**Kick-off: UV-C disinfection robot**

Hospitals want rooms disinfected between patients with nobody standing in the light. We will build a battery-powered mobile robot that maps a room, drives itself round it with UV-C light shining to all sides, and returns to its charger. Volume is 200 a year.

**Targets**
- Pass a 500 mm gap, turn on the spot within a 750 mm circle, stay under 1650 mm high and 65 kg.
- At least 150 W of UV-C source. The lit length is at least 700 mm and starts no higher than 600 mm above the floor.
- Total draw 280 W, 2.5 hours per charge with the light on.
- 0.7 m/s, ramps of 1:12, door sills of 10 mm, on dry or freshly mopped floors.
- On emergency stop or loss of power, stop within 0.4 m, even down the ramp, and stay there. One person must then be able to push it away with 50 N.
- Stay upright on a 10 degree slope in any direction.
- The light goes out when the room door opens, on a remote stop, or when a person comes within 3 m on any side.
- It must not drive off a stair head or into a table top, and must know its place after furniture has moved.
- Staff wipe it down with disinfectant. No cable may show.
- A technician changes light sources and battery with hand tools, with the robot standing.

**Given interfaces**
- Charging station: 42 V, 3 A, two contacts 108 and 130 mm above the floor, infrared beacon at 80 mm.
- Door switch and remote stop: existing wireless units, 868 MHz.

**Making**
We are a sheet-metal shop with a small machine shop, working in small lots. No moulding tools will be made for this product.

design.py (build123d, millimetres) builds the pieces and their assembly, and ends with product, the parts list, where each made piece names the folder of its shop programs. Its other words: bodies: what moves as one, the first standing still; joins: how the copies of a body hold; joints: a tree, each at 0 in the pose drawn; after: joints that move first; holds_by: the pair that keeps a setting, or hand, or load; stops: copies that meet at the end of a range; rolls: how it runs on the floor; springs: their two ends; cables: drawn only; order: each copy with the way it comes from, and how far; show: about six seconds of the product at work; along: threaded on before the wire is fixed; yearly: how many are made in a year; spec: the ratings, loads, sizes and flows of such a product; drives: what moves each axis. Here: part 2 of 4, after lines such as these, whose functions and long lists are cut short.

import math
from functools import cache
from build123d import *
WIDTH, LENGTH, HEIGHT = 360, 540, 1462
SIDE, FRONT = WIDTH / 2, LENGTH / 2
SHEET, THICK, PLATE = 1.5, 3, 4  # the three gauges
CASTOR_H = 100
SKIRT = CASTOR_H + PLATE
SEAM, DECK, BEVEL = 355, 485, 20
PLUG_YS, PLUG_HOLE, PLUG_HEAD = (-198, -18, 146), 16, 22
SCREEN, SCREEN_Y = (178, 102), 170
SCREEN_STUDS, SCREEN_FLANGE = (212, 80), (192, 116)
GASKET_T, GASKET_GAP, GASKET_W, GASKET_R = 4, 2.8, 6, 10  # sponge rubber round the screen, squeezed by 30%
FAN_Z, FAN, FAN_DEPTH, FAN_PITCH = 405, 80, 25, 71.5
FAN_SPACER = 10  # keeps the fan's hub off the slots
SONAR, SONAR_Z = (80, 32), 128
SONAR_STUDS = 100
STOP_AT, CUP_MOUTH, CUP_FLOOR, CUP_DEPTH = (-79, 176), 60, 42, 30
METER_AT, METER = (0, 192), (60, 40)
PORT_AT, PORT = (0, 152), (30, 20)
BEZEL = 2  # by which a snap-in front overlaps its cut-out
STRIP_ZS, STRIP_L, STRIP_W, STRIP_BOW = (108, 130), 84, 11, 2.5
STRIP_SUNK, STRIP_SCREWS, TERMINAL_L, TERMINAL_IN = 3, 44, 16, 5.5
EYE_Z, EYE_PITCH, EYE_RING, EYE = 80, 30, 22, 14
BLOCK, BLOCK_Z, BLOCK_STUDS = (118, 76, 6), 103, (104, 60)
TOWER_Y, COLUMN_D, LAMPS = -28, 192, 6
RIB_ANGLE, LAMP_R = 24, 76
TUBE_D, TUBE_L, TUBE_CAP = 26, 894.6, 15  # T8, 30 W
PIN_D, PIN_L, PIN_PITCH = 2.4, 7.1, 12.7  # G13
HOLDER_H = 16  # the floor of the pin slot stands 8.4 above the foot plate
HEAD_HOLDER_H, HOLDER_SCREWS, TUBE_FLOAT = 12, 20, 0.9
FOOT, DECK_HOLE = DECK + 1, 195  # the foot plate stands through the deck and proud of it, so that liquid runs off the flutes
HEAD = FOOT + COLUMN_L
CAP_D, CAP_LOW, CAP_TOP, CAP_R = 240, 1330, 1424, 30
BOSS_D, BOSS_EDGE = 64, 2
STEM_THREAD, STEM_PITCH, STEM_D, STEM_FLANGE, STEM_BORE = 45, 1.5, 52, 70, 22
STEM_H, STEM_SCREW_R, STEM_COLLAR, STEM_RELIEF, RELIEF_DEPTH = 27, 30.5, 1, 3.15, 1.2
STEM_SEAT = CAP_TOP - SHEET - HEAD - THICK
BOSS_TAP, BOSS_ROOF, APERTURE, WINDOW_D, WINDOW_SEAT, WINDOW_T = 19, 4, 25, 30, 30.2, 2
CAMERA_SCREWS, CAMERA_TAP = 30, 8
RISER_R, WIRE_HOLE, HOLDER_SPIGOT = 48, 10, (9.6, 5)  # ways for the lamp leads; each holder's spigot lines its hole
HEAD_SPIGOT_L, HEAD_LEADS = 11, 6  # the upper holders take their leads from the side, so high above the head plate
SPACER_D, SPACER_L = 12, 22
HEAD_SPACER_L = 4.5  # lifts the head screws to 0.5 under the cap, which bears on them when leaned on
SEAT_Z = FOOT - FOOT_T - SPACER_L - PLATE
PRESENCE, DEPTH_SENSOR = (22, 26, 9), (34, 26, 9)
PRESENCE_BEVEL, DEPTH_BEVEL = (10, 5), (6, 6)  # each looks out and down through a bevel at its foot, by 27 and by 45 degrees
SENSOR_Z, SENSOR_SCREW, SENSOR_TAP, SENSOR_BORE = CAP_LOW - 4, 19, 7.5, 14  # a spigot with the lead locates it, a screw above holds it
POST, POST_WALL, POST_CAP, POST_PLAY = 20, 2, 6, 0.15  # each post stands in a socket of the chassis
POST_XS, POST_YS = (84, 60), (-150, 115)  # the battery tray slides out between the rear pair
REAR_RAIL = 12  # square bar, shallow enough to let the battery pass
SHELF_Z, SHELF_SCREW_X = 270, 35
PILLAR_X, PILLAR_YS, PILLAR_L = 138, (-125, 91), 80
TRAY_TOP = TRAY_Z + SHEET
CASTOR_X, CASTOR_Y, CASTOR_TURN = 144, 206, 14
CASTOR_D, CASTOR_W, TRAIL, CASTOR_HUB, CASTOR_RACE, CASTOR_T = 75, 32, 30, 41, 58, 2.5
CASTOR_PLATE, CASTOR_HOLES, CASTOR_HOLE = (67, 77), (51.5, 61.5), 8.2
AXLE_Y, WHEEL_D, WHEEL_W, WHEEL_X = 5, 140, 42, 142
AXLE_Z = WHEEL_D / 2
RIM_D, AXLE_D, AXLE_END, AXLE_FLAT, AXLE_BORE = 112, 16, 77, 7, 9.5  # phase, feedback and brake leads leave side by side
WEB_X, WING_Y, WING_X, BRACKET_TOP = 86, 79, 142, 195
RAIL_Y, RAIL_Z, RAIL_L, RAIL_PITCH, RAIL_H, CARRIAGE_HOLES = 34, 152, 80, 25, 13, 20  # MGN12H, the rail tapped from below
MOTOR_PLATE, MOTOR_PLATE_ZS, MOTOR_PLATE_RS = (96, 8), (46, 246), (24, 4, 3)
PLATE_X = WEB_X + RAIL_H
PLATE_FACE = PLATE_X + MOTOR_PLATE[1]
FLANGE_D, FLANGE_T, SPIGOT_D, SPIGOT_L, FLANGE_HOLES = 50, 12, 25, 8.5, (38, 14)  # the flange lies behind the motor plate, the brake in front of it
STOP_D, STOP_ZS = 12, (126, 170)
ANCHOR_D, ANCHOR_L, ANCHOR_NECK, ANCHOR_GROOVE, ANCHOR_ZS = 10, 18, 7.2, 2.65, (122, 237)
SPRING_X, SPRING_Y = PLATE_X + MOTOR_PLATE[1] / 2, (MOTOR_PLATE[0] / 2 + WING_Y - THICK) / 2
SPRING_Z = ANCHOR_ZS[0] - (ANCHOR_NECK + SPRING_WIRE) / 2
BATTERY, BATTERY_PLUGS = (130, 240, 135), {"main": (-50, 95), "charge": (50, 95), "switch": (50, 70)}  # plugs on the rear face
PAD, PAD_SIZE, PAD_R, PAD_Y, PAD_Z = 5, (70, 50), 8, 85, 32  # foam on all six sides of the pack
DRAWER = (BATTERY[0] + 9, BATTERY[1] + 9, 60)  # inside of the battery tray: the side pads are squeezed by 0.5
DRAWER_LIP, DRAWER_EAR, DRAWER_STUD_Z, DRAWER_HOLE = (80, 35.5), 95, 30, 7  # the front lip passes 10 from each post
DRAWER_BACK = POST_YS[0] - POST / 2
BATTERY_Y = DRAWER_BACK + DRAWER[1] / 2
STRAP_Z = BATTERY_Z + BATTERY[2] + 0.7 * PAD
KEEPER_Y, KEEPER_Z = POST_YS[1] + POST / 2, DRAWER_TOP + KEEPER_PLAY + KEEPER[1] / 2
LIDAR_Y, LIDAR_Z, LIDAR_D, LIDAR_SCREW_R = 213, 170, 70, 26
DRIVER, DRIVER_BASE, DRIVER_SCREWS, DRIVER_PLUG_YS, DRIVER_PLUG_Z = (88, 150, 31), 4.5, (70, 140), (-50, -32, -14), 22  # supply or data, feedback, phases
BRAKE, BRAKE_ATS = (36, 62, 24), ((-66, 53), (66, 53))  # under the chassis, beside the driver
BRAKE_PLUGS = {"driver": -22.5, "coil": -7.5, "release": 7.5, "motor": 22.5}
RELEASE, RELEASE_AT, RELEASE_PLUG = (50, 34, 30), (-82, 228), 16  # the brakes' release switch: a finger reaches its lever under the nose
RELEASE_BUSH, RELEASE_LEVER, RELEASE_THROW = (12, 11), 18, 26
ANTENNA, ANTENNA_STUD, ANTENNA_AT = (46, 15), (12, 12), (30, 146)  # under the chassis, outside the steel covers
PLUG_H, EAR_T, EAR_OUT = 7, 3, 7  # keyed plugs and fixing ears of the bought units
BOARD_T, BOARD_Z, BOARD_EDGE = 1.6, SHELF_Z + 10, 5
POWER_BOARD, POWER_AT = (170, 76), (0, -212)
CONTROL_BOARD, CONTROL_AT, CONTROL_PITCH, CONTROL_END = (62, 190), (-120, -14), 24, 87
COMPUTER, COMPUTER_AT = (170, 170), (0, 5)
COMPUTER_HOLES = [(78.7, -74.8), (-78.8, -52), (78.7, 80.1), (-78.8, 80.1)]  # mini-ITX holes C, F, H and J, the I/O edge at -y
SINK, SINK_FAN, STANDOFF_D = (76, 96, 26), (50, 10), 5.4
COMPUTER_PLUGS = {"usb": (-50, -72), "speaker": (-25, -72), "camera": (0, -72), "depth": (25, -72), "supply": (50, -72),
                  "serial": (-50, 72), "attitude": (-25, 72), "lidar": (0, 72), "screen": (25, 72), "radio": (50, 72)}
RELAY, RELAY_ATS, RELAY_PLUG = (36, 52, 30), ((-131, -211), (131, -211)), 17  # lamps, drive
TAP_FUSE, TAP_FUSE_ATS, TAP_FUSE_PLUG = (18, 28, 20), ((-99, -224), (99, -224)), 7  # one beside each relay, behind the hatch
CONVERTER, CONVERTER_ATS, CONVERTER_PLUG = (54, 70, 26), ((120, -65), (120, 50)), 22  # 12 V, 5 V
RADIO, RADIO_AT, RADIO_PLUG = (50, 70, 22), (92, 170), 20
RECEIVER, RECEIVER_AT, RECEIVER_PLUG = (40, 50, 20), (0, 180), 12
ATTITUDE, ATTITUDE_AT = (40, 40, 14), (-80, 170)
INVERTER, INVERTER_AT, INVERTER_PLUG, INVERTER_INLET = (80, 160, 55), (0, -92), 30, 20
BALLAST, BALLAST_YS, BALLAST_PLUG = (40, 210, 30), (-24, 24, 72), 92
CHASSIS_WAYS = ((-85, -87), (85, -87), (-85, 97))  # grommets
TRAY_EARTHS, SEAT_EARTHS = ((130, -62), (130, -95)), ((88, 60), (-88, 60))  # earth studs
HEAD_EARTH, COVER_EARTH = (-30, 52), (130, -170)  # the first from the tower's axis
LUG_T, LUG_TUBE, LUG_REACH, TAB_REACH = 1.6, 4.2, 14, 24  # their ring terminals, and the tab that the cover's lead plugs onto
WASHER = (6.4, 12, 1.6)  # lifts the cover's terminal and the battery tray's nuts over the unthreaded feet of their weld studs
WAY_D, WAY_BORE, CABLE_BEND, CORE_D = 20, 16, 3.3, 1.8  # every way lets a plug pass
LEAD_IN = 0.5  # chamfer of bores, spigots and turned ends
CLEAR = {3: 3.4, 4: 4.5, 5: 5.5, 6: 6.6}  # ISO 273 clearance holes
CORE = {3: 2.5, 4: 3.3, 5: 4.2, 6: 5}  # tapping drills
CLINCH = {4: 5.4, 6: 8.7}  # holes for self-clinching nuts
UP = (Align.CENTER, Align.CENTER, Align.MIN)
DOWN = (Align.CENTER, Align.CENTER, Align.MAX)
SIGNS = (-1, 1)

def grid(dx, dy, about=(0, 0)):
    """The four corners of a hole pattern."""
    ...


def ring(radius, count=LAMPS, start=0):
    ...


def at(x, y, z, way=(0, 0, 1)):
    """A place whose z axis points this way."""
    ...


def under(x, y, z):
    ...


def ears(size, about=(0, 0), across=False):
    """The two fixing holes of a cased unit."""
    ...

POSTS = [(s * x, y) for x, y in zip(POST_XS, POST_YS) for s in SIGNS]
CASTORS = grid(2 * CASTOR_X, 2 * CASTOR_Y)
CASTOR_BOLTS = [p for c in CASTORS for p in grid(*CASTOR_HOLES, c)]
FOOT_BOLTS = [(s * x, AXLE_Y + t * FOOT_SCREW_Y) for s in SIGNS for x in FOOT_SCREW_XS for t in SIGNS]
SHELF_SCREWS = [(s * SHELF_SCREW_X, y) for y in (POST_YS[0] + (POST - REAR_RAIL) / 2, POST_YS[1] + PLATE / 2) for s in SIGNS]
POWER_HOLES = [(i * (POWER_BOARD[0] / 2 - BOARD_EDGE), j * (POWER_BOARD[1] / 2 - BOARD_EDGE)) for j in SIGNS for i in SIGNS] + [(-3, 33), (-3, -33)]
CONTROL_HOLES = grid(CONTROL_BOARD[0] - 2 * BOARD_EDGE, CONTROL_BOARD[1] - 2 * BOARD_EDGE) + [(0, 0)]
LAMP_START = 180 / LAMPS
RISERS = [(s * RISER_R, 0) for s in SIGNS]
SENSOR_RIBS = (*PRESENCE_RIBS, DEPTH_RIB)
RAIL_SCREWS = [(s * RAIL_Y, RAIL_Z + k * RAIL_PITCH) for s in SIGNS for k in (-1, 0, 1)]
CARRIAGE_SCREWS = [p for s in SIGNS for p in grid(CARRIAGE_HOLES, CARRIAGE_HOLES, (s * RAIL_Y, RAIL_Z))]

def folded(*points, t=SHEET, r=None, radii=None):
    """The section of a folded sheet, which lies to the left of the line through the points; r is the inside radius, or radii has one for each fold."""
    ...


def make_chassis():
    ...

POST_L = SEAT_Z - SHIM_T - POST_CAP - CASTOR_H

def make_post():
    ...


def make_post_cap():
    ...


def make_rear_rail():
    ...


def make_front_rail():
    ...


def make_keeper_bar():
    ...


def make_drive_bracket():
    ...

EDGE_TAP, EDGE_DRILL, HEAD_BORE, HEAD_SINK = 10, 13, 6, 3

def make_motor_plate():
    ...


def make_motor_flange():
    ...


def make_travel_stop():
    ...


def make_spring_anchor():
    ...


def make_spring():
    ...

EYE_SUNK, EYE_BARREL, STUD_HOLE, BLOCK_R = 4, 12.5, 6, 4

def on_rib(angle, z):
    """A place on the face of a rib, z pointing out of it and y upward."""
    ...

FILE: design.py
def sleeve(length):
    with BuildPart() as spacer:
        Cylinder(SPACER_D / 2, length, align=UP)
        chamfer(spacer.edges().filter_by(GeomType.CIRCLE), LEAD_IN)
        Hole(CLEAR[5] / 2)
    return spacer.part


@cache
def make_tower_spacer():
    return sleeve(SPACER_L)


@cache
def make_head_spacer():
    return sleeve(HEAD_SPACER_L)


CAP_HOLE = STEM_THREAD + 0.4


@cache
def make_cap():
    inner = CAP_D / 2 - SHEET
    with BuildPart() as cap:
        with BuildSketch(Plane.XZ):  # drawn mouth upward, as it is spun
            add(folded((inner, CAP_TOP - CAP_LOW - SHEET), (inner, 0), (CAP_HOLE / 2, 0), r=CAP_R - SHEET))
        revolve(axis=Axis.Z)
    return cap.part


@cache
def make_camera_stem():
    with BuildPart() as stem:
        Cylinder(STEM_FLANGE / 2, PLATE, align=UP)
        Cylinder(STEM_D / 2, STEM_SEAT, align=UP)
        Cylinder(STEM_THREAD / 2, STEM_H, align=UP)  # M45 x 1.5
        chamfer(stem.edges().group_by(Axis.Z)[-1], 1)
        with BuildSketch(Plane.XZ):  # thread relief, above the collar that centres the cap
            with Locations((STEM_THREAD / 2 - RELIEF_DEPTH, STEM_SEAT + STEM_COLLAR)):
                Rectangle(2, STEM_RELIEF, align=(Align.MIN, Align.MIN))
        revolve(axis=Axis.Z, mode=Mode.SUBTRACT)
        Hole(STEM_BORE / 2)
        with PolarLocations(STEM_SCREW_R, 3):
            Hole(CLEAR[3] / 2)
        with Locations([(s * CAMERA_SCREWS / 2, 0, STEM_H) for s in SIGNS]):
            Hole(3 / 2, CAMERA_TAP)  # M3
            Hole(CORE[3] / 2, CAMERA_TAP + 2)
    return stem.part


BOSS_H = HEIGHT - CAP_TOP


@cache
def make_boss():
    with BuildPart() as boss:
        Cylinder(BOSS_D / 2, BOSS_H, align=UP)
        fillet(boss.edges().group_by(Axis.Z)[-1], BOSS_EDGE)
        Cylinder(STEM_THREAD / 2, BOSS_TAP, align=UP, mode=Mode.SUBTRACT)  # M45 x 1.5
        Cylinder((STEM_THREAD - STEM_PITCH) / 2, BOSS_H - BOSS_ROOF, align=UP, mode=Mode.SUBTRACT)
        Cone(STEM_THREAD / 2 + LEAD_IN, STEM_THREAD / 2, LEAD_IN, align=UP, mode=Mode.SUBTRACT)
        with Locations((0, 0, BOSS_H)):
            CounterBoreHole(APERTURE / 2, WINDOW_SEAT / 2, WINDOW_T)
    return boss.part


# ======================================================================== Circuit boards

def bare_board(size, holes, d=3.2):
    with BuildPart() as board:
        with BuildSketch():
            RectangleRounded(*size, 2)
        extrude(amount=BOARD_T)
        with Locations(holes):
            Hole(d / 2)
    return board.part


@cache
def make_power_board():
    return bare_board(POWER_BOARD, POWER_HOLES)


@cache
def make_control_board():
    return bare_board(CONTROL_BOARD, CONTROL_HOLES)


# ======================================================================== Bought: hub motor, z outward along the axle

HUB = WHEEL_W / 2
SHOULDER_Z = PLATE_X + SPIGOT_L - WHEEL_X
THREAD_Z = SHOULDER_Z - FLANGE_T - SPIGOT_L + 1
BEARING = (17, 35, 10)  # 6003-2RS
BEARING_ZS = (-19, 7)
STATOR_D, STATOR_L, TEETH, MAGNET_D, MAGNETS = 92, 22, 27, 104, 30
TOOTH_W, TOOTH_TIP, SLOT_MOUTH, END_TURN = 5, 1.5, 2, 3.5  # each tooth carries a coil of 26 turns
YOKE_BORE, YOKE_D, STATOR_WEB_Z, STATOR_WEB_T = 44, 60, -8, 5  # the yoke passes over the bearing bosses, and the web stands beside the leads' way
AIR_GAP, MAGNET_T = 0.5, 2.5  # behind the magnets lies a steel ring
HOLD_D, HOLD_L, HOLD_SEAT, HOLD_FLAT = 80, 15.5, 21, 9.5  # the holding brake sits on the axle's collar, whose flat takes its torque
HOLD_PLATE, HOLD_SLEEVE, HOLD_SLEEVE_R, HOLD_WAY = 2, 5, 37, 3.5  # its end plate on three sleeves, and the way of its lead into the axle
DISC_D, DISC_T, DISC_HEX, DISC_PLAY, LINING_BORE = 68, 2, 40, 0.2, 48  # the friction disc floats on a hexagon of the motor's lid
ARMATURE_T, ARMATURE_GAP = 2.5, 0.15
DISC_Z = SHOULDER_Z + HOLD_L - HOLD_PLATE - DISC_T
POLE_Z = DISC_Z - ARMATURE_T - ARMATURE_GAP
HOLD_WAY_PLACE = at(0, 0, (SHOULDER_Z + POLE_Z) / 2, (0, -1, 0))


@cache
def make_motor_axle():
    with BuildPart() as axle:
        for d, low, high in ((AXLE_D, AXLE_END - WHEEL_X, THREAD_Z), (AXLE_D - 0.03, THREAD_Z, SHOULDER_Z), (HOLD_SEAT, SHOULDER_Z, BEARING_ZS[0]),
                             (BEARING[0], BEARING_ZS[0], BEARING_ZS[1] + BEARING[2] - 1), (22, BEARING_ZS[0] + BEARING[2], BEARING_ZS[1])):
            with Locations((0, 0, low)):
                Cylinder(d / 2, high - low, align=UP)
        chamfer(axle.edges().group_by(Axis.Z)[0], 1)
        with Locations((0, AXLE_FLAT, SHOULDER_Z - SPIGOT_L - 1)):
            Box(AXLE_D, AXLE_D, FLANGE_T - 2, align=(Align.CENTER, Align.MIN, Align.MAX), mode=Mode.SUBTRACT)
        with Locations((0, HOLD_FLAT, POLE_Z)):
            Box(HOLD_SEAT, HOLD_SEAT, POLE_Z - SHOULDER_Z, align=(Align.CENTER, Align.MIN, Align.MAX), mode=Mode.SUBTRACT)
        with Locations(HOLD_WAY_PLACE):
            Cylinder(HOLD_WAY / 2, HOLD_SEAT, align=UP, mode=Mode.SUBTRACT)
        with Locations((0, 0, AXLE_END - WHEEL_X + 2)):  # the way of the leads, potted at the end
            Cylinder(AXLE_BORE / 2, WHEEL_X - AXLE_END - 2, align=UP, mode=Mode.SUBTRACT)
        Cylinder(2.5, 22, rotation=(90, 0, 0), mode=Mode.SUBTRACT)
    return axle.part


@cache
def make_motor_stator():
    with BuildPart() as stator:
        with BuildSketch():
            Circle(STATOR_D / 2)
            Circle(STATOR_D / 2 - TOOTH_TIP, mode=Mode.SUBTRACT)
            with PolarLocations(0, TEETH):
                Rectangle((STATOR_D - TOOTH_TIP) / 2, TOOTH_W, align=(Align.MIN, Align.CENTER))
            with PolarLocations(STATOR_D / 2, TEETH, 180 / TEETH):  # each slot is open between the tips
                Rectangle(3 * TOOTH_TIP, SLOT_MOUTH, mode=Mode.SUBTRACT)
            Circle(YOKE_D / 2)
            Circle(YOKE_BORE / 2, mode=Mode.SUBTRACT)
        extrude(amount=STATOR_L / 2, both=True)
        with Locations((0, 0, STATOR_WEB_Z)):
            Cylinder(YOKE_BORE / 2, STATOR_WEB_T, align=UP)
        Hole(22 / 2)
    return stator.part


@cache
def make_motor_winding():
    root, tip = YOKE_D / 2, STATOR_D / 2 - TOOTH_TIP
    with BuildPart() as winding:
        with BuildSketch(Plane.XZ):
            with Locations(((root + tip) / 2, 0)):
                RectangleRounded(tip - root - 0.5, STATOR_L + 2 * END_TURN, 3)
        revolve(axis=Axis.Z)
        add(make_motor_stator(), mode=Mode.SUBTRACT)
    return winding.part


@cache
def make_motor_encoder():
    with BuildPart() as encoder:
        with Locations((0, 0, STATOR_L / 2)):
            Cylinder(29, BOARD_T, align=UP)
            with Locations((25.5, 0, 0)):  # read head
                Box(5, 10, 4, align=UP)
            with PolarLocations(25.5, 3, 120, 90):  # Hall sensors
                Box(3, 4, 4, align=UP)
        Hole(22)
    return encoder.part


@cache
def make_motor_magnets():
    with BuildPart() as magnets:
        with BuildSketch():
            Circle(MAGNET_D / 2)
            Circle(STATOR_D / 2 + AIR_GAP, mode=Mode.SUBTRACT)
            with PolarLocations(STATOR_D / 2 + AIR_GAP, MAGNETS):
                Rectangle(2 * MAGNET_T, 1, mode=Mode.SUBTRACT)
        extrude(amount=STATOR_L / 2, both=True)
    return magnets.part


@cache
def make_motor_rim():
    seat, face = BEARING[1] / 2, BEARING_ZS[1] + BEARING[2]
    with BuildPart() as rim:
        with BuildSketch(Plane.XZ):
            Polygon((0, face), (seat, face), (seat, BEARING_ZS[1] + 1), (seat + 3, BEARING_ZS[1] + 1), (seat + 3, face - 1), (MAGNET_D / 2, face - 1),
                    (MAGNET_D / 2, -face), (RIM_D / 2, -face), (RIM_D / 2, HUB - 1), (MAGNET_D / 2 - 2, HUB - 1), (MAGNET_D / 2 - 4, HUB - 2.5),
                    (seat + 6, HUB - 2.5), (seat + 3, HUB - 0.5), (0, HUB - 0.5), align=None)
        revolve(axis=Axis.Z)
    return rim.part


@cache
def make_motor_lid():
    seat, face, dish = BEARING[1] / 2, -BEARING_ZS[1] - BEARING[2], SHOULDER_Z + HOLD_L + 0.5
    with BuildPart() as lid:
        with BuildSketch(Plane.XZ):  # dished round the brake
            Polygon((0, dish), (HOLD_D / 2 + 1, dish), (HOLD_D / 2 + 3, -HUB + 1), (RIM_D / 2, -HUB + 1), (RIM_D / 2, face), (MAGNET_D / 2, face),
                    (MAGNET_D / 2, face + 1), (seat + 3, face + 1), (seat + 3, BEARING_ZS[0] + BEARING[2]), (0, BEARING_ZS[0] + BEARING[2]), align=None)
        revolve(axis=Axis.Z)
        with BuildSketch(Plane.XY.offset(dish)):  # it turns the friction disc
            RegularPolygon(DISC_HEX / 2, 6, major_radius=False)
        extrude(amount=DISC_Z + 0.3 - dish)
        with Locations((0, 0, BEARING_ZS[0] + BEARING[2])):
            CounterBoreHole(HOLD_SEAT / 2 + 0.5, seat, BEARING[2])
    return lid.part


@cache
def make_holding_brake_body():
    with BuildPart() as body:  # the coil and the six springs that press the armature lie inside
        with BuildSketch(Plane.XY.offset(SHOULDER_Z)):
            Circle(HOLD_D / 2)
            Circle(HOLD_SEAT / 2, mode=Mode.SUBTRACT)
            with Locations((0, HOLD_FLAT)):
                Rectangle(HOLD_SEAT, HOLD_SEAT / 2, align=(Align.CENTER, Align.MIN))
        extrude(amount=POLE_Z - SHOULDER_Z)
        chamfer(body.edges().group_by(Axis.Z)[0].sort_by(SortBy.LENGTH)[-1], LEAD_IN)
        with Locations((0, 0, POLE_Z)):
            with PolarLocations(HOLD_SLEEVE_R, 3, 90):
                Cylinder(HOLD_SLEEVE / 2, DISC_Z + DISC_T - POLE_Z, align=UP)
        with BuildSketch(Plane.XY.offset(DISC_Z + DISC_T)):  # end plate
            Circle(HOLD_D / 2)
            Circle(LINING_BORE / 2, mode=Mode.SUBTRACT)
        extrude(amount=HOLD_PLATE)
        with Locations(HOLD_WAY_PLACE):
            Cylinder(HOLD_WAY / 2, HOLD_SEAT, align=UP, mode=Mode.SUBTRACT)
    return body.part


@cache
def make_holding_brake_armature():
    with BuildPart() as armature:
        with Locations((0, 0, DISC_Z)):
            Cylinder(HOLD_D / 2 - 1, ARMATURE_T, align=DOWN)
            Hole(HOLD_SEAT / 2 + 0.5)
            with PolarLocations(HOLD_SLEEVE_R, 3, 90):  # it slides on the sleeves
                Hole((HOLD_SLEEVE + DISC_PLAY) / 2)
    return armature.part


@cache
def make_holding_brake_disc():
    with BuildPart() as disc:
        with BuildSketch(Plane.XY.offset(DISC_Z)):
            Circle(DISC_D / 2)
            RegularPolygon((DISC_HEX + DISC_PLAY) / 2, 6, major_radius=False, mode=Mode.SUBTRACT)
        extrude(amount=DISC_T)
    return disc.part


@cache
def make_motor_bearing():
    with BuildPart() as bearing:
        with Locations((0, 0, 0.1)):
            Cylinder(BEARING[1] / 2, BEARING[2] - 0.2, align=UP)
        Hole(BEARING[0] / 2 + 0.02)
        with BuildSketch(Plane.XZ):  # the seals lie back between the rings
            with Locations((13, 0), (13, BEARING[2])):
                Rectangle(4, 1.4)
        revolve(axis=Axis.Z, mode=Mode.SUBTRACT)
    return bearing.part


@cache
def make_motor_tyre():
    with BuildPart() as tyre:
        Cylinder(WHEEL_D / 2, WHEEL_W)
        fillet(tyre.edges().filter_by(GeomType.CIRCLE), 10)
        Hole(RIM_D / 2)
    return tyre.part


# ======================================================================== Bought: castor, hanging from z = 0 and trailing at -y

CASTOR_AXLE = (0, -TRAIL, CASTOR_D / 2 - CASTOR_H)
CROWN = CASTOR_T + 9
WHEEL_PLACE = at(*CASTOR_AXLE, (1, 0, 0))


@cache
def make_castor_plate():
    with BuildPart() as plate:
        with BuildSketch():
            RectangleRounded(*CASTOR_PLATE, 6)
        extrude(amount=-CASTOR_T)
        with GridLocations(*CASTOR_HOLES, 2, 2):
            Hole(CASTOR_HOLE / 2)
        with Locations((0, 0, -CASTOR_T)):  # upper ball race
            Cone(0.45 * CASTOR_RACE, 0.36 * CASTOR_RACE, 4.2, align=DOWN)
        Cylinder(5, CROWN + CASTOR_T + 0.2, align=DOWN)  # king pin, riveted under the fork
        with Locations((0, 0, -CROWN - CASTOR_T - 0.2)):
            Cone(5, 7.5, 2.4, align=DOWN)
    return plate.part


@cache
def make_castor_fork():
    with BuildPart() as fork:
        with BuildSketch(Plane.XZ):  # a crown and two legs
            x = CASTOR_HUB / 2 + CASTOR_T
            add(folded((x, -CASTOR_H), (x, -CROWN), (-x, -CROWN), (-x, -CASTOR_H), t=CASTOR_T, r=4))
        extrude(amount=CASTOR_D, both=True)
        with BuildSketch(Plane.XZ):  # the crown is drawn round, and runs out into the legs
            Polygon((0, -CROWN), (CASTOR_RACE / 2, -CROWN), (CASTOR_RACE / 2, -CROWN - 12), (x, -CASTOR_H / 2), (x - CASTOR_T, -CASTOR_H / 2),
                    (CASTOR_RACE / 2 - CASTOR_T, -CROWN - 12), (CASTOR_RACE / 2 - CASTOR_T, -CROWN - CASTOR_T), (0, -CROWN - CASTOR_T), align=None)
        revolve(axis=Axis.Z)
        with Locations((0, 0, -CROWN - 8)):
            Box(CASTOR_HUB, CASTOR_D, CASTOR_H, align=DOWN, mode=Mode.SUBTRACT)
        with BuildSketch(Plane.YZ):
            with Locations(CASTOR_AXLE[1:]):
                Circle(11)
            with Locations((0, -CROWN - 4)):
                Rectangle(CASTOR_RACE - 2, 8)
            make_hull()
            with Locations((-TRAIL, CASTOR_AXLE[2] + 13)):
                SlotCenterToCenter(26, 22, rotation=90)
        extrude(amount=CASTOR_D, both=True, mode=Mode.INTERSECT)
        with Locations((0, 0, -CROWN)):  # lower ball race
            Cone(0.47 * CASTOR_RACE, 0.43 * CASTOR_RACE, 4.5, align=UP)
        Hole(5.1, CASTOR_RACE / 2)
        with Locations(WHEEL_PLACE):
            Hole(4, CASTOR_HUB)
    return fork.part


@cache
def make_castor_seal():
    """The pale dust ring round the swivel's ball race."""
    with BuildPart() as seal:
        with BuildSketch(Plane.XZ):
            Polygon((0.47 * CASTOR_RACE, -CROWN), (CASTOR_RACE / 2, -CROWN), (CASTOR_RACE / 2, 3 - CROWN), (CASTOR_RACE / 2 - 1.5, 4.5 - CROWN), (0.43 * CASTOR_RACE, 4.5 - CROWN), align=None)
        revolve(axis=Axis.Z)
    return seal.part


@cache
def make_castor_axle():
    with BuildPart() as axle:
        Cylinder(4, CASTOR_HUB + 2 * CASTOR_T + 10)
        for s in SIGNS:
            with BuildSketch(Plane.XY.offset(s * (CASTOR_HUB / 2 + CASTOR_T))):
                RegularPolygon(6.5, 6, major_radius=False)
            extrude(amount=s * 4.5)
    return axle.part


@cache
def make_castor_hub():
    with BuildPart() as hub:
        Cylinder(CASTOR_D / 2 - 9, CASTOR_W)
        with Locations((0, 0, CASTOR_W / 2), (0, 0, -CASTOR_W / 2)):
            Cylinder(CASTOR_D / 2 - 12, 8, mode=Mode.SUBTRACT)
        Cylinder(9, CASTOR_HUB - 0.4)
        Hole(4.1)
    return hub.part


@cache
def make_castor_guard():
    """The domed thread guard on each side of the wheel."""
    rim, face, crown = CASTOR_D / 2 - 12.5, CASTOR_W / 2, CASTOR_HUB / 2 - 0.8
    with BuildPart() as guard:
        with BuildSketch(Plane.XZ):
            with BuildLine():
                Polyline((rim, face), (rim, face - 4), (9, face - 4), (9, crown))
                TangentArc((9, crown), (rim, face), tangent=(1, 0))
            make_face()
        revolve(axis=Axis.Z)
    return guard.part


@cache
def make_castor_tread():
    with BuildPart() as tread:
        Cylinder(CASTOR_D / 2, CASTOR_W)
        fillet(tread.edges().filter_by(GeomType.CIRCLE), 8)
        Hole(CASTOR_D / 2 - 9)
    return tread.part


# ======================================================================== Bought: guides, lamps, electrics

def rail_bar(length, play):
    w, n, h = 6 + play, 5 + play, 8
    with BuildPart() as bar:
        with BuildSketch(Plane.YZ):
            Polygon((0, -play), (w, -play), (w, 3.6), (n, 4.6), (n, 5.4), (w, 6.4), (w, h + play), (0, h + play), align=None)
            mirror(about=Plane.YZ)
        extrude(amount=length / 2, both=True)
    return bar.part


@cache
def make_guide_rail():
    with BuildPart() as rail:
        add(rail_bar(RAIL_L, 0))
        with GridLocations(RAIL_PITCH, 0, 3, 1):
            Hole(4 / 2)  # M4
    return rail.part


@cache
def make_guide_carriage():
    with BuildPart() as carriage:
        with Locations((0, 0, 3)):
            Box(32.4, 27, RAIL_H - 3, align=UP)
            Box(45.4, 26, RAIL_H - 3.5, align=UP)  # end caps
        add(rail_bar(RAIL_L, 0.15), mode=Mode.SUBTRACT)
        with Locations((0, 0, RAIL_H)):
            with GridLocations(CARRIAGE_HOLES, CARRIAGE_HOLES, 2, 2):
                Hole(3 / 2, 3.5)
    return carriage.part


@cache
def make_uv_tube():
    with BuildPart() as tube:
        with Locations((0, 0, TUBE_CAP)):
            Cylinder(TUBE_D / 2, TUBE_L - 2 * TUBE_CAP, align=UP)
        with Locations((0, 0, TUBE_CAP + 1)):
            Cylinder(TUBE_D / 2 - 1, TUBE_L - 2 * TUBE_CAP - 2, align=UP, mode=Mode.SUBTRACT)
    return tube.part


@cache
def make_tube_cap():
    with BuildPart() as cap:
        Cylinder(TUBE_D / 2, TUBE_CAP, align=UP)
        chamfer(cap.edges().group_by(Axis.Z)[0], 1)
        with GridLocations(0, PIN_PITCH, 1, 2):
            Cylinder(PIN_D / 2, PIN_L, align=DOWN)
    return cap.part


CONTACT_T, CONTACT_SUNK, CONTACT_H, CONTACT_REACH, CONTACT_PRESS = 0.3, 5.5, 4.5, 5.5, 0.2  # from the holder's face


@cache
def make_holder_contact():
    """A leaf spring with a vee, into which the tube's pin clicks."""
    vee = PIN_PITCH / 2 + (PIN_D / 2 - CONTACT_PRESS) * math.sqrt(2)
    with BuildPart() as contact:
        with BuildSketch(Plane.XY.offset(-CONTACT_SUNK)):
            Polygon((0, vee), (1.3, vee - 1.3), (3.5, vee - 0.4), (CONTACT_REACH, vee - 0.4), (CONTACT_REACH, vee - 0.4 + CONTACT_T), (3.5, vee - 0.4 + CONTACT_T),
                    (1.3, vee - 0.9), (0, vee + 0.4), align=None)
            mirror(about=Plane.YZ)
        extrude(amount=CONTACT_H)
    return contact.part


def holder(height, spigot):
    """A G13 holder; its spigot carries the terminals into the foot plate, or through the thinner head plate."""
    with BuildPart() as body:
        Cylinder(TUBE_D / 2, height, align=UP)
        with BuildSketch(Plane.XY.offset(height)):  # the pins enter by the slot and turn in the groove
            Circle((PIN_PITCH + PIN_D) / 2 + 0.2)
            Circle((PIN_PITCH - PIN_D) / 2 - 0.02, mode=Mode.SUBTRACT)
            with Locations((-PIN_PITCH / 2, 0)):
                Rectangle(TUBE_D, PIN_D + 0.8, align=(Align.MIN, Align.CENTER))
        extrude(amount=-PIN_L - 0.5, mode=Mode.SUBTRACT)
        with Locations([(0, s * (PIN_PITCH / 2 + 1.5), height - CONTACT_SUNK) for s in SIGNS]):  # room for the contacts to give
            Box(2 * CONTACT_REACH - 3, 3.5, CONTACT_H, align=UP, mode=Mode.SUBTRACT)
        with Locations((0, 0, height)):
            with PolarLocations(0, 2):
                add(make_holder_contact(), mode=Mode.SUBTRACT)
        with GridLocations(0, HOLDER_SCREWS, 1, 2):
            Cylinder(3 / 2, 6, align=UP, mode=Mode.SUBTRACT)
        Cylinder(HOLDER_SPIGOT[0] / 2, spigot, align=DOWN)
    return body.part


@cache
def make_lamp_holder():
    with BuildPart() as lower:
        add(holder(HOLDER_H, HOLDER_SPIGOT[1]))
        with Locations([under(s * 2.6, 0, -HOLDER_SPIGOT[1]) for s in SIGNS]):  # push-in terminals
            Hole(1, 3)
    return lower.part


@cache
def make_head_holder():
    with BuildPart() as upper:
        add(holder(HEAD_HOLDER_H, HEAD_SPIGOT_L))
        with Locations([at(-HOLDER_SPIGOT[0] / 2, s * 2, -THICK - HEAD_LEADS, (-1, 0, 0)) for s in SIGNS]):  # push-in terminals
            Hole(1, 4)
    return upper.part

def rib_sensor(size, bevel, eyes):
    """A flat case with an ear above, a spigot for its leads behind, and its lenses in a bevel at the foot."""
    with BuildPart() as sensor:
        Box(*size, align=UP)
        with BuildSketch(Plane.YZ):
            Polygon((-size[1] / 2, size[2] - bevel[1]), (bevel[0] - size[1] / 2, size[2]), (-size[1] / 2, size[2]), align=None)
        extrude(amount=size[0], both=True, mode=Mode.SUBTRACT)
        with BuildSketch():
            with Locations((0, SENSOR_SCREW / 2)):
                SlotCenterToCenter(SENSOR_SCREW, 10, rotation=90)
        extrude(amount=EAR_T)
        with Locations((0, SENSOR_SCREW)):
            Hole(CLEAR[3] / 2)
        Cylinder(HOLDER_SPIGOT[0] / 2, HOLDER_SPIGOT[1], align=DOWN)
        with Locations([at(x, (bevel[0] - size[1]) / 2, size[2] - bevel[1] / 2, (0, -bevel[1], bevel[0])) for x in eyes]):
            Hole(3, 0.5)
    return sensor.part


@cache
def make_presence_sensor():
    return rib_sensor(PRESENCE, PRESENCE_BEVEL, (0,))


@cache
def make_depth_sensor():
    return rib_sensor(DEPTH_SENSOR, DEPTH_BEVEL, (-8, 8))


@cache
def plug():
    """A keyed plug in its socket; the lead leaves its top."""
    with BuildPart() as pair:
        Box(15, 11, 4, align=UP)
        Box(12, 9, PLUG_H, align=UP)
        with Locations((0, 5, 0)):
            Box(4, 2, PLUG_H - 1, align=UP)
    return pair.part


def cased(size, plug_ys, fins=0):
    """A bought unit with a fixing ear at each end and its plugs on top."""
    with BuildPart() as unit:
        Box(*size, align=UP)
        fillet(unit.edges().filter_by(Axis.Z), 2)
        if fins:
            with Locations([(s * size[0] / 2, 0, size[2] / 2 + 1) for s in SIGNS]):
                with Locations([(0, 0, (k - (fins - 1) / 2) * 5) for k in range(fins)]):
                    Box(10, size[1], 2.5, mode=Mode.SUBTRACT)
        with BuildSketch():
            SlotCenterToCenter(size[1] + 2 * EAR_OUT, 12, rotation=90)
        extrude(amount=EAR_T)
        with Locations(ears(size)):
            Hole(CLEAR[4] / 2)
        with Locations([(0, y, size[2]) for y in plug_ys]):
            add(plug())
    return unit.part


@cache
def make_relay():
    return cased(RELAY, (-RELAY_PLUG, 0, RELAY_PLUG))


@cache
def make_converter():
    return cased(CONVERTER, (-CONVERTER_PLUG, 0, CONVERTER_PLUG), fins=4)


@cache
def make_radio():
    return cased(RADIO, (-RADIO_PLUG, 0, RADIO_PLUG))


@cache
def make_interlock_receiver():
    return cased(RECEIVER, (-RECEIVER_PLUG, RECEIVER_PLUG))


@cache
def make_brake_unit():
    return cased(BRAKE, BRAKE_PLUGS.values())


@cache
def make_tap_fuse():
    return cased(TAP_FUSE, (-TAP_FUSE_PLUG, TAP_FUSE_PLUG))


RELEASE_PIVOT = 2 - RELEASE_BUSH[1]


@cache
def make_release_body():
    with BuildPart() as body:
        Box(*RELEASE, align=UP)
        fillet(body.edges().filter_by(Axis.Z), 2)
        Cylinder(RELEASE_BUSH[0] / 2, RELEASE_BUSH[1], align=DOWN)  # M12 x 1
        chamfer(body.edges().group_by(Axis.Z)[0], LEAD_IN)
        with Locations(under(0, 0, -RELEASE_BUSH[1])):  # the lever's ball turns in here
            Hole(3.55, 5.6)
        with Locations([(k * RELEASE_PLUG, 0, RELEASE[2]) for k in (-1, 0, 1)]):
            add(plug())
    return body.part


@cache
def make_release_lever():
    with BuildPart() as lever:
        Sphere(3.5)
        Cone(2.8, 1.8, RELEASE_LEVER, align=DOWN)
        fillet(lever.edges().group_by(Axis.Z)[0], 1.5)
    return lever.part


@cache
def make_antenna():
    with BuildPart() as antenna:
        Cylinder(ANTENNA[0] / 2, ANTENNA[1], align=DOWN)
        fillet(antenna.edges().group_by(Axis.Z)[0], 8)
        Cylinder(ANTENNA_STUD[0] / 2, ANTENNA_STUD[1], align=UP)  # M12 x 1
        chamfer(antenna.edges().group_by(Axis.Z)[-1], LEAD_IN)
    return antenna.part


@cache
def make_attitude_sensor():
    return cased(ATTITUDE, (0,))


@cache
def make_ballast():
    return cased(BALLAST, (-BALLAST_PLUG, -INVERTER_PLUG, BALLAST_PLUG))


@cache
def make_inverter():
    with BuildPart() as inverter:
        add(cased(INVERTER, (-INVERTER_PLUG, 0, INVERTER_PLUG), fins=8))
        with Locations([at(s * INVERTER_INLET, INVERTER[1] / 2, INVERTER_PLUG, (0, 1, 0)) for s in SIGNS]):  # supply and remote enable
            add(plug())
    return inverter.part


@cache
def make_battery():
    with BuildPart() as battery:
        Box(*BATTERY, align=UP)
        fillet(battery.edges(), 4)
        with Locations([at(x, -BATTERY[1] / 2, z, (0, -1, 0)) for x, z in BATTERY_PLUGS.values()]):
            add(plug())
    return battery.part


@cache
def make_motor_driver():
    with BuildPart() as driver:
        Box(DRIVER[0], DRIVER[1], DRIVER_BASE, align=DOWN)
        Box(DRIVER[0], DRIVER[1] - 24, DRIVER[2], align=DOWN)
        with Locations((0, 0, -DRIVER[2])):
            with GridLocations(8, 0, 9, 1):
                Box(4, DRIVER[1] - 40, 4, mode=Mode.SUBTRACT)
        with GridLocations(*DRIVER_SCREWS, 2, 2):
            Hole(CLEAR[4] / 2)
        with Locations([at(s * DRIVER[0] / 2, y, -DRIVER_PLUG_Z, (s, 0, 0)) for s in SIGNS for y in DRIVER_PLUG_YS]):
            add(plug())
    return driver.part


@cache
def make_computer_board():
    with BuildPart() as board:
        add(bare_board(COMPUTER, COMPUTER_HOLES, 4))
        with Locations((0, 0, BOARD_T)):
            with Locations(list(COMPUTER_PLUGS.values())):
                add(plug())
            with Locations((-58, 0)):  # memory
                Box(30, 68, 6, align=UP)
            with Locations((60, 10)):  # solid-state drive
                Box(30, 51, 5, align=UP)
    return board.part


@cache
def make_computer_sink():
    with BuildPart() as sink:
        Box(*SINK, align=UP)
        with Locations((0, 0, 5)):
            with GridLocations(6, 0, 12, 1):
                Box(4, *SINK[1:], align=UP, mode=Mode.SUBTRACT)
    return sink.part


@cache
def make_computer_fan():
    side, depth = SINK_FAN
    with BuildPart() as fan:
        with BuildSketch():
            RectangleRounded(side, side, 3)
            Circle(side / 2 - 1, mode=Mode.SUBTRACT)
        extrude(amount=depth)
        Cylinder(side / 4, depth, align=UP)
        Box(side, 3, 1.5, align=UP)
        with Locations((0, 0, depth / 2 + 1)):
            with PolarLocations(side / 3, 7):
                Box(12, 10, 0.8, rotation=(35, 0, 0))
    return fan.part


LIDAR_BASE, LIDAR_H, LIDAR_PLUG_Z = 42, 80, 15


@cache
def make_lidar():
    with BuildPart() as lidar:
        Cylinder(LIDAR_D / 2, LIDAR_BASE, align=UP)
        with Locations((0, 0, LIDAR_BASE)):  # the window of the scanning head
            Cone(LIDAR_D / 2 - 3, LIDAR_D / 2 - 6, LIDAR_H - LIDAR_BASE, align=UP)
        fillet(lidar.edges().group_by(Axis.Z)[-1], 4)
        with Locations(ring(LIDAR_SCREW_R, 3, 90)):
            Hole(3 / 2, 6)
        with Locations((0, -LIDAR_D / 2, LIDAR_PLUG_Z)):  # its plug lies sunk
            Box(17, 2 * PLUG_H, 14, mode=Mode.SUBTRACT)
        with Locations(at(0, -LIDAR_D / 2 + PLUG_H, LIDAR_PLUG_Z, (0, -1, 0))):
            add(plug(), mode=Mode.ADD)
        Cylinder(LIDAR_D / 2, LIDAR_H, align=UP, mode=Mode.INTERSECT)
    return lidar.part


SONAR_DEPTH, SCREEN_DEPTH, SCREEN_PLUG = 11, 12, (25, 10)


@cache
def make_ultrasonic_sensor():
    with BuildPart() as sensor:
        with BuildSketch():
            RectangleRounded(*SONAR, 1)
        extrude(amount=SHEET)
        extrude(sensor.faces().sort_by(Axis.Z)[0], amount=SONAR_DEPTH)
        with BuildSketch():
            SlotCenterToCenter(SONAR_STUDS, 14)
        extrude(amount=-EAR_T)
        with GridLocations(SONAR_STUDS, 0, 2, 1):
            Hole(STUD_HOLE / 2)
        with Locations([(s * SONAR[0] / 4, 0, SHEET) for s in SIGNS]):  # transducers
            Hole(8, 1)
        with Locations(under(0, 0, -SONAR_DEPTH)):
            add(plug())
    return sensor.part


@cache
def make_screen():
    with BuildPart() as screen:
        with BuildSketch(Plane.XY.offset(-GASKET_GAP)):
            RectangleRounded(*SCREEN, 3)
        extrude(amount=GASKET_GAP + SHEET + 0.5)
        with Locations((0, 0, SHEET + 0.5)):  # active area of the 7 inch panel
            Box(154, 86, 0.6, mode=Mode.SUBTRACT)
        with Locations((0, 0, -GASKET_GAP)):  # the case carries the gasket
            Box(*SCREEN_FLANGE, SCREEN_DEPTH - GASKET_GAP, align=DOWN)
        with BuildSketch(Plane.XY.offset(-GASKET_GAP)):
            with GridLocations(0, SCREEN_STUDS[1], 1, 2):
                SlotCenterToCenter(SCREEN_STUDS[0], 14)
        extrude(amount=-EAR_T)
        with GridLocations(*SCREEN_STUDS, 2, 2):  # bosses set the gasket's squeeze
            Cylinder(7, GASKET_GAP, align=DOWN)
        with GridLocations(*SCREEN_STUDS, 2, 2):
            Hole(STUD_HOLE / 2)
        with Locations(under(*SCREEN_PLUG, -SCREEN_DEPTH)):
            add(plug())
    return screen.part


SPEAKER_DEPTH = 16


@cache
def make_loudspeaker():
    with BuildPart() as speaker:
        with BuildSketch(Plane.XZ):
            Polygon((0, -3), (7, -4), (10, -6), (24, -1), (24, 0), (28.5, 0), (28.5, -2), (21, -9), (13, -9), (13, -SPEAKER_DEPTH), (0, -SPEAKER_DEPTH), align=None)
        revolve(axis=Axis.Z)
        with Locations(under(0, 0, -SPEAKER_DEPTH)):
            add(plug())
    return speaker.part


CAMERA_BODY = 7


@cache
def make_camera():
    with BuildPart() as camera:
        Cylinder(19, CAMERA_BODY, align=UP)
        Cylinder(7, CAMERA_BODY + 10, align=UP)  # M12 lens
        with Locations((0, 0, CAMERA_BODY + 10)):
            Hole(5, 1)
        with GridLocations(CAMERA_SCREWS, 0, 2, 1):
            Hole(CLEAR[3] / 2)
        with Locations(under(0, 0, 0)):
            add(plug())
    return camera.part


@cache
def make_camera_window():
    with BuildPart() as window:
        Cylinder(WINDOW_D / 2, WINDOW_T, align=DOWN)
    return window.part


@cache
def make_fan_frame():
    with BuildPart() as frame:
        with BuildSketch(Plane.XY, Plane.XY.offset(FAN_DEPTH - 4)):
            RectangleRounded(FAN, FAN, 3.5)
        extrude(amount=4)
        Cylinder(FAN / 2 - 0.2, FAN_DEPTH, align=UP)
        Hole(38.2)
        Cylinder(17.5, 3, align=UP)  # the motor's base on four struts
        with PolarLocations(28, 4):
            Box(23, 4, 3, align=UP)
        with GridLocations(FAN_PITCH, FAN_PITCH, 2, 2):  # closed corners
            Cylinder(4, FAN_DEPTH, align=UP)
            Hole(4.3 / 2)
        with Locations(under(0, 0, 0)):  # the plug of its short lead
            add(plug())
    return frame.part


@cache
def make_fan_spacer():
    with BuildPart() as spacer:
        with BuildSketch():
            RectangleRounded(FAN, FAN, 3.5)
            Circle(38.2, mode=Mode.SUBTRACT)
        extrude(amount=FAN_SPACER)
        with GridLocations(FAN_PITCH, FAN_PITCH, 2, 2):
            Hole(4.3 / 2)
    return spacer.part


@cache
def make_fan_rotor():
    with BuildPart() as rotor:
        with Locations((0, 0, FAN_DEPTH / 2 + 1.5)):
            Cylinder(17.5, FAN_DEPTH - 4)
            with PolarLocations(26, 7):
                Box(20, 22, 1.2, rotation=(42, 0, 0))
    return rotor.part


METER_DEPTH, PORT_DEPTH = 22, 16


def snap_in(size, depth):
    """A panel unit with a bezel, and a sprung barb at each end."""
    long, high = size[0] - 2 * BEZEL, size[1] - 2 * BEZEL
    with BuildPart() as unit:
        Box(*size, SHEET, align=UP)
        chamfer(unit.edges().group_by(Axis.Z)[-1], 0.5)
        Box(long, high, depth, align=DOWN)
        with Locations([(s * (long / 2 - 1.75), 0, 0) for s in SIGNS]):
            Box(1.5, high, depth - 2, align=DOWN, mode=Mode.SUBTRACT)
        with BuildSketch(Plane.XZ):
            Polygon((long / 2, -SHEET), (long / 2, -SHEET - 5), (long / 2 + 0.7, -SHEET), align=None)
            mirror(about=Plane.YZ)
        extrude(amount=high / 4, both=True)
        with Locations(under(0, 0, -depth)):
            add(plug())
    return unit.part


@cache
def make_battery_meter():
    return snap_in(METER, METER_DEPTH)


@cache
def make_service_port():
    with BuildPart() as port:
        add(snap_in(PORT, PORT_DEPTH))
        with BuildSketch(Plane.XY.offset(SHEET)):  # micro USB
            Trapezoid(7.5, 2.5, 70)
        extrude(amount=-5, mode=Mode.SUBTRACT)
    return port.part


SOCKET_DEPTH, EYE_DEPTH, BUTTON_DEPTH, STOP_DEPTH = 18, 20, 37, 34


@cache
def make_charge_socket():
    with BuildPart() as socket:
        Box(11, 11, SHEET, align=UP)
        Cylinder(8 / 2, 8, align=DOWN)  # M8 x 0.75
        Cylinder(6.8 / 2, SOCKET_DEPTH, align=DOWN)
        Hole(5.7 / 2, 7.5)
        with Locations((0, 0, -8)):
            Cylinder(2.5 / 2, 8, align=UP)
    return socket.part


@cache
def make_dock_sensor():
    with BuildPart() as sensor:
        Cylinder(EYE / 2, 2, align=UP)
        Cylinder(12 / 2, EYE_DEPTH - 6, align=DOWN)  # M12 x 1
        Cylinder(4, EYE_DEPTH, align=DOWN)
        with Locations((0, 0, -EYE_DEPTH)):  # the ring of its M8 plug
            Cylinder(4.8, 5, align=UP)
    return sensor.part


STOP_HEAD, STOP_RISE, STOP_TRAVEL = 26, 21, 4


@cache
def make_stop_body():
    with BuildPart() as body:
        Cylinder(10, 5, align=UP)
        fillet(body.edges().group_by(Axis.Z)[-1], 1.2)
        Cylinder(16 / 2, 9.5, align=DOWN)  # M16 x 1
        with Locations((0, 0, 5)):
            Hole(6.7, STOP_TRAVEL + 1)
    return body.part


@cache
def make_stop_head():
    with BuildPart() as head:
        with Locations((0, 0, STOP_RISE)):
            Cylinder(STOP_HEAD / 2, 11, align=DOWN)
        fillet(head.edges().group_by(Axis.Z)[-1], 5)
        fillet(head.edges().group_by(Axis.Z)[0], 1.5)
        with Locations((0, 0, 4.2)):
            Cylinder(6.55, 8, align=UP)
        with BuildSketch(Plane.XY.offset(STOP_RISE)):  # the way to twist it free
            for start in (0, 120, 240):
                SlotArc(CenterArc((0, 0), 6.5, start, 75), 1.6)
        extrude(amount=-0.6, mode=Mode.SUBTRACT)
    return head.part


@cache
def make_stop_contacts():
    with BuildPart() as contacts:
        with Locations((0, 0, -9.5)):
            Box(20, 20, 6, align=DOWN)
            Box(17.3, 17.8, STOP_DEPTH - PLUG_H - 9.5, align=DOWN)
        with Locations(under(0, 0, PLUG_H - STOP_DEPTH)):
            add(plug())
    return contacts.part


BUTTON_TRAVEL = 2.5


@cache
def make_button_body():
    with BuildPart() as body:
        Cylinder(11, 2, align=UP)
        chamfer(body.edges().group_by(Axis.Z)[-1], 0.8)
        Cylinder(19 / 2, 16, align=DOWN)  # M19 x 1
        Cylinder(8.5, BUTTON_DEPTH - PLUG_H, align=DOWN)
        Cylinder(5, BUTTON_DEPTH, align=DOWN)
        with Locations((0, 0, 2)):
            CounterBoreHole(6.6, 8.45, 0.5, 2.6 + BUTTON_TRAVEL)
    return body.part


@cache
def make_button_ring():
    with BuildPart() as light:
        with Locations((0, 0, 1.5)):
            Cylinder(8.45, 0.5, align=UP)
        Hole(6.6, 5)
    return light.part


@cache
def make_button_cap():
    with BuildPart() as cap:
        with Locations((0, 0, -0.5)):
            Cylinder(6.5, 2.8, align=UP)
        fillet(cap.edges().group_by(Axis.Z)[-1], 0.25)
    return cap.part


# ======================================================================== Bought: fasteners

SCREW_HEADS = {"ISO4762": {3: (5.5, 3, 2.5), 4: (7, 4, 3), 5: (8.5, 5, 4), 6: (10, 6, 5)},
               "ISO7380": {3: (5.7, 1.65, 2), 4: (7.6, 2.2, 2.5), 6: (10.5, 3.3, 4)}}


@cache
def make_screw(standard, d, length):
    across, high, key = SCREW_HEADS[standard][d]
    with BuildPart() as screw:
        Cylinder(across / 2, high, align=UP)
        if standard == "ISO7380":
            fillet(screw.edges().group_by(Axis.Z)[-1], 0.8 * high)
        Cylinder(d / 2, length, align=DOWN)
        with BuildSketch(Plane.XY.offset(high)):
            RegularPolygon(key / 2, 6, major_radius=False)
        extrude(amount=-0.55 * high, mode=Mode.SUBTRACT)
    return screw.part


@cache
def make_set_screw(d, length):
    with BuildPart() as screw:
        Cylinder(d / 2, length, align=DOWN)
        with BuildSketch():
            RegularPolygon(d / 4, 6, major_radius=False)
        extrude(amount=-0.6 * d, mode=Mode.SUBTRACT)
    return screw.part


@cache
def make_nut(d, flats, high, flange=0):
    with BuildPart() as nut:
        with BuildSketch():
            RegularPolygon(flats / 2, 6, major_radius=False)
        extrude(amount=high)
        if flange:
            Cylinder(flange / 2, 0.8, align=UP)
        Hole(d / 2)
    return nut.part


@cache
def make_washer(bore, across, thick):
    with BuildPart() as washer:
        Cylinder(across / 2, thick, align=UP)
        Hole(bore / 2)
    return washer.part


@cache
def make_clinch_nut(d):
    across, high = {4: (7.9, 2), 6: (11, 4)}[d]
    with BuildPart() as nut:
        Cylinder(across / 2, high, align=UP)
        Cylinder(CLINCH[d] / 2, 0.9, align=DOWN)
        Hole(d / 2)
    return nut.part


@cache
def make_board_standoff():
    with BuildPart() as standoff:
        Cylinder(STANDOFF_D / 2, BOARD_Z - SHELF_Z, align=UP)
        Hole(3 / 2)
    return standoff.part


@cache
def make_pillar():
    with BuildPart() as pillar:
        with BuildSketch():
            RegularPolygon(4, 6, major_radius=False)
        extrude(amount=PILLAR_L)
        with Locations((0, 0, 0), (0, 0, PILLAR_L)):
            Hole(4 / 2, 10)
    return pillar.part


@cache
def make_weld_stud():
    with BuildPart() as stud:
        Cylinder(5.5 / 2, 1, align=UP)
        Cylinder(4 / 2, 12, align=UP)
        chamfer(stud.edges().group_by(Axis.Z)[-1], 0.4)
    return stud.part


@cache
def make_clinch_stud():
    with BuildPart() as stud:
        Cylinder(4 / 2, 12, align=UP)
        chamfer(stud.edges().group_by(Axis.Z)[-1], 0.4)
    return stud.part


@cache
def make_flange_bolt():
    with BuildPart() as bolt:
        with BuildSketch():
            RegularPolygon(10 / 2, 6, major_radius=False)
        extrude(amount=6.6)
        Cylinder(14.2 / 2, 1.1, align=UP)
        Cylinder(6 / 2, 12, align=DOWN)
    return bolt.part


@cache
def make_ring_terminal():
    with BuildPart() as terminal:
        with BuildSketch():
            Circle(4)
            Rectangle(LUG_REACH / 2 + 1, LUG_TUBE, align=(Align.MIN, Align.CENTER))
            Circle(4.3 / 2, mode=Mode.SUBTRACT)
        extrude(amount=LUG_T)
        with Locations(at(LUG_REACH, 0, LUG_TUBE / 2, (1, 0, 0))):  # crimped on the wire
            Cylinder(LUG_TUBE / 2 - 0.05, LUG_REACH / 2, align=DOWN)
    return terminal.part


@cache
def make_earth_tab():
    with BuildPart() as tab:
        add(make_ring_terminal())
        with Locations((LUG_REACH / 2, 0, 0)):  # the receptacle on its 6.3 mm blade
            Box(TAB_REACH - LUG_REACH / 2, 9, LUG_TUBE, align=(Align.MIN, Align.CENTER, Align.MIN))
    return tab.part


@cache
def make_grommet(panel):
    """A nylon bushing: four sprung fingers with a barb, and a head."""
    shank, head = WAY_D / 2 - 0.05, WAY_D / 2 + 1.3
    with BuildPart() as grommet:
        with BuildSketch(Plane.XZ) as section:
            Polygon((WAY_BORE / 2, 1.6), (head, 1.6), (head, 0), (shank, 0), (shank, -panel), (shank + 0.45, -panel - 0.3), (shank - 0.4, -panel - 4),
                    (WAY_BORE / 2, -panel - 4), align=None)
            fillet(section.vertices().group_by(Axis.Y)[-1], 0.8)
        revolve(axis=Axis.Z)
        with Locations((0, 0, -0.5)):
            with PolarLocations(shank, 4):  # slots between the fingers
                Box(WAY_D / 2, 1.6, panel + 4, align=DOWN, mode=Mode.SUBTRACT)
        with Locations((shank, 0)):  # slit, so that it goes round a lead that is already through the hole
            Box(WAY_D / 2, 0.4, 4, mode=Mode.SUBTRACT)
    return grommet.part


@cache
def make_hole_plug():
    shank = PLUG_HOLE / 2 - 0.05
    with BuildPart() as cap:
        with BuildSketch(Plane.XZ):
            with BuildLine():
                Polyline((PLUG_HEAD / 2, 0.5), (PLUG_HEAD / 2, 0), (shank, 0), (shank, -SHEET), (shank + 0.45, -SHEET - 0.3), (shank - 0.5, -7),
                         (shank - 1.1, -7), (shank - 1.1, 0), (0, 0), (0, 1.6))
                TangentArc((0, 1.6), (PLUG_HEAD / 2, 0.5), tangent=(1, 0))
            make_face()
        revolve(axis=Axis.Z)
        with Locations((0, 0, -0.5)):
            with PolarLocations(shank, 6):  # slots between the fingers
                Box(4, 1.8, 7, align=DOWN, mode=Mode.SUBTRACT)
    return cap.part


# ======================================================================== Places

def rear(x, z, depth=0):
    """A place on the rear face, z pointing out of it."""
    return at(x, depth - FRONT, z, (0, -1, 0))


def inside_rear(x, z, depth):
    return at(x, depth - FRONT, z, (0, 1, 0))


def outward(x, y, z):
    return at(x, y, z, (1, 0, 0))


def inward(x, y, z):
    return at(x, y, z, (-1, 0, 0))


def both(*places):
    """The same places in the left drive module, then in the right one."""
    return [module * p for module in MODULES for p in places]


MODULES = [Pos(0, AXLE_Y) * Rot(Z=turn) for turn in (180, 0)]
MOTOR = outward(WHEEL_X, 0, AXLE_Z)
RAILS = [outward(WEB_X, s * RAIL_Y, RAIL_Z) * Rot(Z=90) for s in SIGNS]
PLATE_ANCHORS = [at(SPRING_X, s * MOTOR_PLATE[0] / 2, ANCHOR_ZS[1], (0, s, 0)) for s in SIGNS]
WING_ANCHORS = [at(SPRING_X, s * (WING_Y - THICK), ANCHOR_ZS[0], (0, -s, 0)) for s in SIGNS]
SWIVELS = [Pos(x, y, CASTOR_H) * Rot(Z=CASTOR_TURN) for x, y in CASTORS]
TOWER = Pos(0, TOWER_Y)
LAMP_PLACES = [TOWER * Rot(Z=LAMP_START + 360 * k / LAMPS) * Pos(LAMP_R, 0) for k in range(LAMPS)]
TUBE_Z = FOOT + HOLDER_H
FLIP = Rot(X=180)
CUP_FLOOR_Y = SHEET + CUP_DEPTH
BLOCK_BACK = SHEET + BLOCK[2]
FAN_PLACE = at(0, FRONT - SHEET - FAN_SPACER - FAN_DEPTH, FAN_Z, (0, 1, 0))
STUDS = [*(inside_rear(x, z, SHEET) for x, z in grid(*BLOCK_STUDS, (0, BLOCK_Z))),
         *(at(s * SONAR_STUDS / 2, FRONT - SHEET, SONAR_Z, (0, -1, 0)) for s in SIGNS),
         *(under(x, y, DECK - SHEET) for x, y in grid(*SCREEN_STUDS, (0, SCREEN_Y))), under(*COVER_EARTH, DECK - SHEET)]
STUD_GRIPS = [BLOCK[2]] * 4 + [EAR_T] * 2 + [GASKET_GAP + EAR_T] * 4
ACROSS = Rot(Z=90)
EARTHS = [Pos(*TRAY_EARTHS[0], TRAY_TOP) * ACROSS, Pos(*SEAT_EARTHS[0], SEAT_Z + PLATE), Pos(*SEAT_EARTHS[1], SEAT_Z + PLATE) * Rot(Z=-90),
          TOWER * Pos(*HEAD_EARTH, HEAD + THICK) * Rot(Z=-90), under(*COVER_EARTH, DECK - SHEET - WASHER[2]) * ACROSS]
EARTH_TAB = Pos(*TRAY_EARTHS[1], TRAY_TOP) * Rot(Z=-90)
POST_STUDS = [at(s * POST_XS[0], DRAWER_BACK, SKIRT + DRAWER_STUD_Z, (0, -1, 0)) for s in SIGNS]
POST_STUDS += [at(s * POST_XS[1], KEEPER_Y, KEEPER_Z, (0, 1, 0)) for s in SIGNS]
POST_GRIPS = [SHEET + WASHER[2]] * 2 + [THICK] * 2
RELEASE_PLACE = Pos(*RELEASE_AT, SKIRT)
SENSOR_PLACES = [TOWER * on_rib(angle, SENSOR_Z) for angle in SENSOR_RIBS]
RISER_GROMMETS = [*(Pos(x, y, HEAD + THICK) for x, y in RISERS), under(0, 0, HEAD)]
DRAWER_PLACE = Pos(0, BATTERY_Y)
PADS = [*(Pos(0, t * PAD_Y, SKIRT + SHEET) for t in SIGNS), *(at(0, t * DRAWER[1] / 2, SKIRT + PAD_Z, (0, -t, 0)) for t in SIGNS),
        *(at(s * DRAWER[0] / 2, t * PAD_Y, SKIRT + PAD_Z, (-s, 0, 0)) for s in SIGNS for t in SIGNS), *(under(0, t * PAD_Y, STRAP_Z) for t in SIGNS)]
TERMINALS = [(s * STRIP_SCREWS / 2, z) for z in STRIP_ZS for s in SIGNS]
TERMINAL_END = STRIP_SUNK - TERMINAL_IN + TERMINAL_L


if __name__ == "__main__":
    assembly = Compound(children=[
        Pos(0, 0, CASTOR_H) * make_chassis(),  # Chassis-1
        *[Pos(x, y, CASTOR_H) * make_post() for x, y in POSTS],  # Post
        *[Pos(x, y, CASTOR_H + POST_L) * make_post_cap() for x, y in POSTS],  # Post cap
        Pos(0, SHELF_SCREWS[0][1], SHELF_Z - REAR_RAIL / 2) * make_rear_rail(),  # Rear rail-1
        Pos(0, POST_YS[1] - POST / 2, SHELF_Z) * Rot(Z=180) * FLIP * make_front_rail(),  # Front rail-1
        at(0, KEEPER_Y, KEEPER_Z, (0, 1, 0)) * make_keeper_bar(),  # Keeper bar-1
        *[p * make_weld_stud() for p in POST_STUDS],  # Post stud
        *[under(x, y, CASTOR_H) * make_clinch_nut(6) for x, y in FOOT_BOLTS],  # Chassis nut
        *[Pos(x, y, SKIRT) * make_grommet(PLATE) for x, y in CHASSIS_WAYS],  # Chassis grommet
        *[Pos(x, y, CASTOR_H) * make_castor_plate() for x, y in CASTORS],  # Castor plate
        *[p * make_castor_fork() for p in SWIVELS],  # Castor fork
        *[p * make_castor_seal() for p in SWIVELS],  # Castor seal
        *[p * WHEEL_PLACE * make_castor_axle() for p in SWIVELS],  # Castor axle
        *[p * WHEEL_PLACE * make_castor_hub() for p in SWIVELS],  # Castor hub
        *[p * WHEEL_PLACE * make_castor_tread() for p in SWIVELS],  # Castor tread
        *[p * WHEEL_PLACE * Rot(X=turn) * make_castor_guard() for p in SWIVELS for turn in (0, 180)],  # Castor guard
        *[under(x, y, CASTOR_H - CASTOR_T) * make_flange_bolt() for x, y in CASTOR_BOLTS],  # Castor bolt
        *[Pos(x, y, SKIRT) * make_clinch_nut(6) for x, y in CASTOR_BOLTS],  # Castor nut
        *[p * make_drive_bracket() for p in MODULES],  # Drive bracket
        *[Pos(x, y, SKIRT + THICK) * make_screw("ISO4762", 6, 12) for x, y in FOOT_BOLTS],  # Bracket screw
        *[p * make_guide_rail() for p in both(*RAILS)],  # Guide rail
        *[p * make_guide_carriage() for p in both(*RAILS)],  # Guide carriage
        *[p * make_screw("ISO4762", 4, 8) for p in both(*(inward(WEB_X - THICK, y, z) for y, z in RAIL_SCREWS))],  # Rail screw
        *[p * make_motor_plate() for p in both(outward(PLATE_X, 0, 0))],  # Motor plate
        *[p * make_screw("ISO4762", 3, 8) for p in both(*(outward(PLATE_FACE - HEAD_SINK, y, z) for y, z in CARRIAGE_SCREWS))],  # Carriage screw
        *[p * make_travel_stop() for p in both(*(outward(WEB_X, 0, z) for z in STOP_ZS))],  # Travel stop
        *[p * make_screw("ISO4762", 5, 12) for p in both(*(inward(WEB_X - THICK, 0, z) for z in STOP_ZS))],  # Stop screw
        *[p * make_spring_anchor() for p in both(*PLATE_ANCHORS, *WING_ANCHORS)],  # Spring anchor
        *[p * make_screw("ISO4762", 4, 25) for p in both(*(a * Pos(0, 0, ANCHOR_L) for a in PLATE_ANCHORS), *(a * under(0, 0, -THICK) for a in WING_ANCHORS))],  # Anchor screw
        *[p * Pos(0, 0, ANCHOR_L) * make_nut(4, 7, 3.2) for p in both(*WING_ANCHORS)],  # Anchor nut
        *[p * make_spring() for p in both(*(Pos(SPRING_X, s * SPRING_Y, SPRING_Z) for s in SIGNS))],  # Spring
        *[p * make_motor_flange() for p in both(inward(PLATE_X, 0, AXLE_Z) * Rot(Z=180))],  # Motor flange
